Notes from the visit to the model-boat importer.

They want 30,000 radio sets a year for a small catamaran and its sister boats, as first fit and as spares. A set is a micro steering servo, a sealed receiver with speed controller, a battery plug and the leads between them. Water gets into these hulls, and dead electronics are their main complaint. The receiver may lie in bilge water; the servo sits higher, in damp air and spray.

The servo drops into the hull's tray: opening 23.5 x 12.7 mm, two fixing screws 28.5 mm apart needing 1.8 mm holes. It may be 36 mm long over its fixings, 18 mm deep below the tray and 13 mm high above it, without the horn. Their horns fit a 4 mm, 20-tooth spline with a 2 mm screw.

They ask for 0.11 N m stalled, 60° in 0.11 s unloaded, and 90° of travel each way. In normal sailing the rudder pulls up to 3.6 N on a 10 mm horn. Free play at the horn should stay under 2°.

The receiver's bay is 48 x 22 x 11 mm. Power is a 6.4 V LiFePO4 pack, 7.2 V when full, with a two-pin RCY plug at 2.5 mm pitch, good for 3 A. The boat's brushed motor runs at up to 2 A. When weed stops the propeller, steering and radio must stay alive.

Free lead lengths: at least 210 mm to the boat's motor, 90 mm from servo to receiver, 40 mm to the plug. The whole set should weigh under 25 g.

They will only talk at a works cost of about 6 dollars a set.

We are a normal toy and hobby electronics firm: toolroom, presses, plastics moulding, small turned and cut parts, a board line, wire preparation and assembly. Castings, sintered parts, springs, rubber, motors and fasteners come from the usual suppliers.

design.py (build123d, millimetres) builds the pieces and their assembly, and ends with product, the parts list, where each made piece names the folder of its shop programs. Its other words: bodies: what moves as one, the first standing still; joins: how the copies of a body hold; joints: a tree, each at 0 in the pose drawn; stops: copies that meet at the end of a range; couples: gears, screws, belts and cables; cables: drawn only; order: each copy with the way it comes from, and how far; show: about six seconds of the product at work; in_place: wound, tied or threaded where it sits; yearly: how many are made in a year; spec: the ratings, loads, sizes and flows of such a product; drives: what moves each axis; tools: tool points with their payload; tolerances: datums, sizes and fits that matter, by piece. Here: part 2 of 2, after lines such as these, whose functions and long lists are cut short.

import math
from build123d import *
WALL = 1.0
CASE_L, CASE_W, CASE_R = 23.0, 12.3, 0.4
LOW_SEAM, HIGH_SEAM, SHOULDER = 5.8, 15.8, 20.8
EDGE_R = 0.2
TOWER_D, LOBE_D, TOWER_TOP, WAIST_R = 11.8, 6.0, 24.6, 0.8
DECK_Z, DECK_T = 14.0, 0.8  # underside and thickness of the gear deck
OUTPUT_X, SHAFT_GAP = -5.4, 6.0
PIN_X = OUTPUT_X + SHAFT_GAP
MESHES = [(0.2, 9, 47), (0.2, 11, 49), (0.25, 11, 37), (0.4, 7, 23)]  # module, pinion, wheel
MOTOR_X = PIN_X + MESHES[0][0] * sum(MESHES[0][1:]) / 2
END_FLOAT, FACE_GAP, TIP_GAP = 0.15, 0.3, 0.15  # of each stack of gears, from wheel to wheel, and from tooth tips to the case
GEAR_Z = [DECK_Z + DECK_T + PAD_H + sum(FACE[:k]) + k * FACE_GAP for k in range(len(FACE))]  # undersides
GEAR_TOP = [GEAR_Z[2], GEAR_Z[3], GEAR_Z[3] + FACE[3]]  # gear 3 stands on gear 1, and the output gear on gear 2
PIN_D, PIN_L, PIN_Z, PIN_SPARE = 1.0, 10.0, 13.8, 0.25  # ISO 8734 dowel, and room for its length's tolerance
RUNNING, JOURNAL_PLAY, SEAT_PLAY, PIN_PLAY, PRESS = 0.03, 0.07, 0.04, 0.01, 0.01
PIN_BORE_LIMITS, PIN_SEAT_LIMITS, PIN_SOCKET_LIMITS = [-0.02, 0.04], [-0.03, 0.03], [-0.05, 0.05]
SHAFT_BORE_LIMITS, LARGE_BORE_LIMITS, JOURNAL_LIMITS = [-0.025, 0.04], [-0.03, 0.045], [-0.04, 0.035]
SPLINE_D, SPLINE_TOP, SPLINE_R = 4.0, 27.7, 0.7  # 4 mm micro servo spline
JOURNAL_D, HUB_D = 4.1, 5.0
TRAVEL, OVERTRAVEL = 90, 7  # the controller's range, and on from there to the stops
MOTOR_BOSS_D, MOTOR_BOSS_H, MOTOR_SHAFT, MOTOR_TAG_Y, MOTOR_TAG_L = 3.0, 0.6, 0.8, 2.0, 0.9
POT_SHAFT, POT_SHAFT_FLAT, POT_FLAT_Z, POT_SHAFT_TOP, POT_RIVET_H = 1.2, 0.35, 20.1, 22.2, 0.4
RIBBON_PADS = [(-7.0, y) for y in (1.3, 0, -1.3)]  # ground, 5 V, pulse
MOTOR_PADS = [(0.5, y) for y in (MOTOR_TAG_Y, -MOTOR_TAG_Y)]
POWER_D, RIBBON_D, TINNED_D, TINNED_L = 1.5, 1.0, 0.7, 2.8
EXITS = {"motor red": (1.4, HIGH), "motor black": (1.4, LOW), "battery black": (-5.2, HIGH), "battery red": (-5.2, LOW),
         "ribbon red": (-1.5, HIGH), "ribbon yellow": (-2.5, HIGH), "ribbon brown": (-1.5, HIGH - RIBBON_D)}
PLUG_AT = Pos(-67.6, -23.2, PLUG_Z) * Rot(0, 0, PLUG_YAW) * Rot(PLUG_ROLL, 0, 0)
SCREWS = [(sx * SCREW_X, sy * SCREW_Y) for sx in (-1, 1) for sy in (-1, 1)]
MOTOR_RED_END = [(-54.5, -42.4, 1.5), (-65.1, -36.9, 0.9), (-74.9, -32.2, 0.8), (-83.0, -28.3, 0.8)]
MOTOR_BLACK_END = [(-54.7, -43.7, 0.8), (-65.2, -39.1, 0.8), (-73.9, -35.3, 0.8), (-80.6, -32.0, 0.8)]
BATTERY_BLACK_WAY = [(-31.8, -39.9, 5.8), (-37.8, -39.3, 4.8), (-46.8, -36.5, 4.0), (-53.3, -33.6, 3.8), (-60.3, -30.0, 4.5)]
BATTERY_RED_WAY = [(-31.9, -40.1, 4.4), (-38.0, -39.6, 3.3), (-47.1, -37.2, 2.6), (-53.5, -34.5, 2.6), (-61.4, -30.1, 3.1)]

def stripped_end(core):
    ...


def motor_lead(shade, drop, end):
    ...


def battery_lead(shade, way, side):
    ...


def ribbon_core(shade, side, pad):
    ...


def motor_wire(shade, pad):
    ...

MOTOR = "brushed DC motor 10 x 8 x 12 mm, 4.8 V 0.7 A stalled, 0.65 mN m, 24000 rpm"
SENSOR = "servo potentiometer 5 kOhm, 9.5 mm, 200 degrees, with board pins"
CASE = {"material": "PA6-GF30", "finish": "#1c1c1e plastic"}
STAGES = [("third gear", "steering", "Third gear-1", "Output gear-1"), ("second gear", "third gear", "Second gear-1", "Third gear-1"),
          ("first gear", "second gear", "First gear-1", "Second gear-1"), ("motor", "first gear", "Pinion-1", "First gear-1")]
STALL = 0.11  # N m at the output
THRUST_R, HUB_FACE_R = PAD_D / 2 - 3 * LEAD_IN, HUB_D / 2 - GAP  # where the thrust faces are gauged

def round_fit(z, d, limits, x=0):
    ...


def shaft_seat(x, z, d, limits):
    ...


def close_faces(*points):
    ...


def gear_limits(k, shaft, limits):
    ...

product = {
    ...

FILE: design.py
    "pieces": {
        "Top cover": {"folder": "top_cover", **CASE},
        "Middle case": {"folder": "middle_case", **CASE},
        "Bottom cover": {"folder": "bottom_cover", **CASE},
        "Case screw": {"bought": "TAPPING 1x18"},
        "Motor can": {"bought": MOTOR, "material": "steel", "finish": "nickel", "grams": 3.4},
        "Motor brush cap": {"bought": MOTOR, "material": "PA6", "finish": "black plastic", "grams": 0.2},
        "Motor rotor": {"bought": MOTOR, "material": "steel", "finish": "steel"},
        "Pinion": {"folder": "pinion", "material": "brass C360", "finish": "brass"},
        "Potentiometer body": {"bought": SENSOR, "material": "bakelite", "finish": "black plastic", "grams": 0.45},
        "Potentiometer shaft": {"bought": SENSOR, "material": "brass", "finish": "brass", "grams": 0.15},
        # The pin is pressed into the deck, and its top stands in a blind socket of the lobe
        "Gear pin": {"bought": "ISO 8734 dowel pin 1 x 10, hardened stainless", "material": "stainless steel 420", "finish": "steel", "grams": 0.06},
        "First gear": {"folder": "first_gear", "material": "PA6", "finish": "white plastic"},
        "Second gear": {"folder": "second_gear", "material": "acetal (POM)", "finish": "white plastic"},
        "Third gear": {"folder": "third_gear", "material": "PA6-GF30", "finish": "white plastic"},
        "Output gear": {"folder": "output_gear", "material": "PBT-GF30", "finish": "white plastic"},
        "Servo board": {"folder": "servo_board", "material": "FR4", "finish": "green mask"},
        "Box tub": {"folder": "box_tub", "material": "ABS", "finish": "#14181a plastic"},
        "Box lid": {"folder": "box_lid", "material": "ABS", "finish": "#14181a plastic"},
        "Main board": {"folder": "main_board", "material": "FR4", "finish": "green mask"},
        # The resin is bought as a liquid, and takes its shape in the box
        "Potting": {"bought": "polyurethane potting resin, black, 1.2 g/ml", "material": "polyurethane", "finish": "black rubber", "grams": 3.3},
        "Plug housing": {"bought": "JST RCY 2-pin battery plug housing, 2.5 mm pitch, 3 A", "material": "PA6", "finish": "#d8161c plastic", "grams": 0.3},
        "Plug contact": {"bought": "JST RCY crimp pin contact with spring tang, 3 A", "material": "brass", "finish": "tin", "grams": 0.08},
        "Plug sleeve": {"folder": "plug_sleeve", "material": "TPE", "finish": "black rubber"},
    },
    "bodies": {"frame": ["Middle case-1"], "output": ["Output gear-1", "Potentiometer shaft-1"], "gear 3": ["Third gear-1"],
               "gear 2": ["Second gear-1"], "gear 1": ["First gear-1"], "rotor": ["Motor rotor-1", "Pinion-1"]},
    "joins": [
        ["Pinion-1", "Motor rotor-1", "press"], ["Gear pin-1", "Middle case-1", "press"], ["Servo board-1", "Potentiometer body-1", "solder"],
        ["Output gear-1", "Potentiometer shaft-1", "press"],  # only the crush ribs press, and the flat turns the shaft
        ["Motor can-1", "Middle case-1", "glue"], ["Potentiometer body-1", "Middle case-1", "glue"], ["Box lid-1", "Box tub-1", "glue"],
        *[["Potting-1", copy, "glue"] for copy in ("Box tub-1", "Box lid-1", "Main board-1")],  # the resin bonds as it cures, with no other glue
        ["Plug sleeve-1", "Plug housing-1", "press"],  # stretched over it
        ["Plug contact-1", "Plug housing-1", "snap"], ["Plug contact-2", "Plug housing-1", "snap"],
    ],
    "joints": [
        {"name": "steering", "type": "hinge", "on": "frame", "moves": "output", "at": [OUTPUT_X, 0, TOWER_TOP], "axis": [0, 0, 1], "range": [-TRAVEL, TRAVEL]},
        {"name": "third gear", "type": "hinge", "on": "frame", "moves": "gear 3", "at": [PIN_X, 0, GEAR_Z[2]], "axis": [0, 0, 1]},
        # Gear 2 runs on the potentiometer's shaft, which turns with the output; its angle is counted from the case
        {"name": "second gear", "type": "hinge", "on": "frame", "moves": "gear 2", "at": [OUTPUT_X, 0, GEAR_Z[1]], "axis": [0, 0, 1]},
        {"name": "first gear", "type": "hinge", "on": "frame", "moves": "gear 1", "at": [PIN_X, 0, GEAR_Z[0]], "axis": [0, 0, 1]},
        {"name": "motor", "type": "hinge", "on": "frame", "moves": "rotor", "at": [MOTOR_X, 0, DECK_Z], "axis": [0, 0, 1]},
    ],
    "stops": [{"joint": "steering", "at": angle, "between": ["Output gear-1", "Top cover-1"]} for angle in (-TRAVEL - OVERTRAVEL, TRAVEL + OVERTRAVEL)],
    "couples": [{"follows": follows, "drive": drive, "ratio": -wheel / pinion, "between": [small, large]}
                for (follows, drive, small, large), (_, pinion, wheel) in zip(STAGES, reversed(MESHES))],
    "drives": [{"joint": "steering", "by": ["Motor can-1", "Motor rotor-1"], "rated": round(STALL / 3, 3), "peak": STALL, "speed": 545, "brake": False}],
    # The running load is a sideways pull of 3.6 N on a 10 mm horn, which is not part of the set, and no weight on the spline
    "tools": [{"on": "Output gear-1", "at": [OUTPUT_X, 0, SPLINE_TOP], "payload_kg": 0.37}],
    # Battery rail: 6.4 V LiFePO4 pack (7.2 V full), by the red plug and its two leads. Unplugging is the stop. With the boat's motor at its
    # limit (2.3 A), the servo stalled (0.65 A from the pack) and the radio (0.025 A), it stays within the plug's 3 A.
    # Both controllers need firmware, which is not written here: decoding, position loop, current limit, and a stop on lost signal or low pack
    # 5 V rail: 1 A step-down converter on the main board, by the ribbon's red and brown cores to the servo board (0.74 A stalled, 0.35 W lost).
    # 3.3 V rail: 0.2 A regulator straight from the pack, for the radio and its controller (25 mA). The antenna is printed.
    # Boat motor (not part of the set): bridge of four power MOSFETs on the main board, by the red and black pair with tinned ends. The controller
    # reads its current at a shunt and cuts the pulses back at 2.3 A; a self-resetting fuse backs that up, and radio and servo are fed ahead of it.
    # Servo motor: bridge of four MOSFETs on the servo board, each on its own gate line so that a leg has dead time, by two inner wires.
    # Potentiometer: its three pins stand in the servo board, on the controller's filtered supply and analogue input. The steering pulse comes by the yellow core.
    "cables": [
        *motor_lead("red", 0, MOTOR_RED_END), *motor_lead("black", POWER_D, MOTOR_BLACK_END),
        battery_lead("black", BATTERY_BLACK_WAY, -1), battery_lead("red", BATTERY_RED_WAY, 1),
        *[ribbon_core(shade, side, pad) for shade, side, pad in zip(("brown", "red", "yellow"), (-1, 0, 1), RIBBON_PADS)],
        *map(stripped_end, EXITS),
        *[motor_wire(shade, pad) for shade, pad in zip(("red", "black"), MOTOR_PADS)],
    ],
    # Leads are crimped or soldered before their cover closes: the servo board comes with its ribbon and wires on, and the sensor's pins and the
    # motor's tags are soldered from below while they lie open. Teeth are greased, and the box stands on its tail to be filled
    "order": [
        {"group": "servo", "steps": [
            {"put": ["Middle case-1"]},
            {"group": "motor", "steps": [{"put": ["Motor can-1", "Motor brush cap-1", "Motor rotor-1"]}, {"put": ["Pinion-1"], "from": [0, 0, 1], "travel": 5}]},
            {"put": ["@motor"], "from": [0, 0, -1], "travel": 18},
            {"put": ["Potentiometer body-1", "Potentiometer shaft-1"], "from": [0, 0, -1], "travel": 22},
            {"put": ["Servo board-1"], "from": [0, 0, -1], "travel": 30},
            {"put": ["Bottom cover-1"], "from": [0, 0, -1], "travel": 38},
            *[{"put": [copy], "from": [0, 0, 1], "travel": 7 + 6 * k}
              for k, copy in enumerate(("Gear pin-1", "First gear-1", "Second gear-1", "Third gear-1", "Output gear-1"))],
            {"put": ["Top cover-1"], "from": [0, 0, 1], "travel": 45},
            {"put": [f"Case screw-{k + 1}" for k in range(len(SCREWS))], "from": [0, 0, -1], "travel": 58}]},
        {"put": ["@servo"]},
        {"group": "plug", "steps": [
            {"put": ["Plug housing-1"]},
            {"put": ["Plug contact-1", "Plug contact-2"], "from": list(-Plane(PLUG_AT).x_dir), "travel": 18},
            {"put": ["Plug sleeve-1"], "from": list(Plane(PLUG_AT).x_dir), "travel": 8}]},
        {"put": ["@plug"], "from": [0, 0, 1], "travel": 15},
        {"group": "box", "steps": [
            {"put": ["Box tub-1"]},
            {"put": ["Main board-1"], "from": [0, 0, 1], "travel": 14},
            {"put": ["Box lid-1"], "from": [0, 0, 1], "travel": 28},
            {"put": ["Potting-1"], "in_place": "poured"}]},
        {"put": ["@box"], "from": [0, -1, 0], "travel": 20},
    ],
    "tolerances": {
        "First gear": gear_limits(0, PIN_D, PIN_BORE_LIMITS),
        "Second gear": gear_limits(1, POT_SHAFT, SHAFT_BORE_LIMITS),
        "Third gear": gear_limits(2, PIN_D, PIN_BORE_LIMITS),
        "Output gear": {"features": [round_fit(TOWER_TOP - GEAR_Z[3], JOURNAL_D, JOURNAL_LIMITS),
                                     *close_faces((0, THRUST_R, 0), (0, HUB_FACE_R, TOWER_TOP - WALL - END_FLOAT - GEAR_Z[3]))]},
        "Middle case": {"features": [shaft_seat(PIN_X, DECK_Z + DECK_T / 2, PIN_D - PRESS, PIN_SEAT_LIMITS),
                                     shaft_seat(OUTPUT_X, DECK_Z + DECK_T / 2, POT_SHAFT + RUNNING, SHAFT_BORE_LIMITS),
                                     shaft_seat(MOTOR_X, DECK_Z + DECK_T / 2, MOTOR_BOSS_D + SEAT_PLAY, LARGE_BORE_LIMITS)]},
        "Top cover": {"features": [shaft_seat(PIN_X, TOWER_TOP - WALL, PIN_D + PIN_PLAY, PIN_SOCKET_LIMITS),
                                   shaft_seat(OUTPUT_X, TOWER_TOP, JOURNAL_D + JOURNAL_PLAY, LARGE_BORE_LIMITS),
                                   *close_faces((0, CASE_W / 2 - EDGE_R, HIGH_SEAM), (PIN_X, THRUST_R, GEAR_TOP[2] + END_FLOAT),
                                                (OUTPUT_X, HUB_FACE_R, TOWER_TOP - WALL))]},
    },
    "show": [{"move": {"steering": angle}, "seconds": seconds} for angle, seconds in ((60, 0.8), (-60, 1.2), (TRAVEL, 1.5), (-TRAVEL, 1.7), (0, 0.8))],
    "spec": {"grams": 18, "volts": 6.4, "loads": [{"joint": "steering", "newton_metres": STALL}]},
}
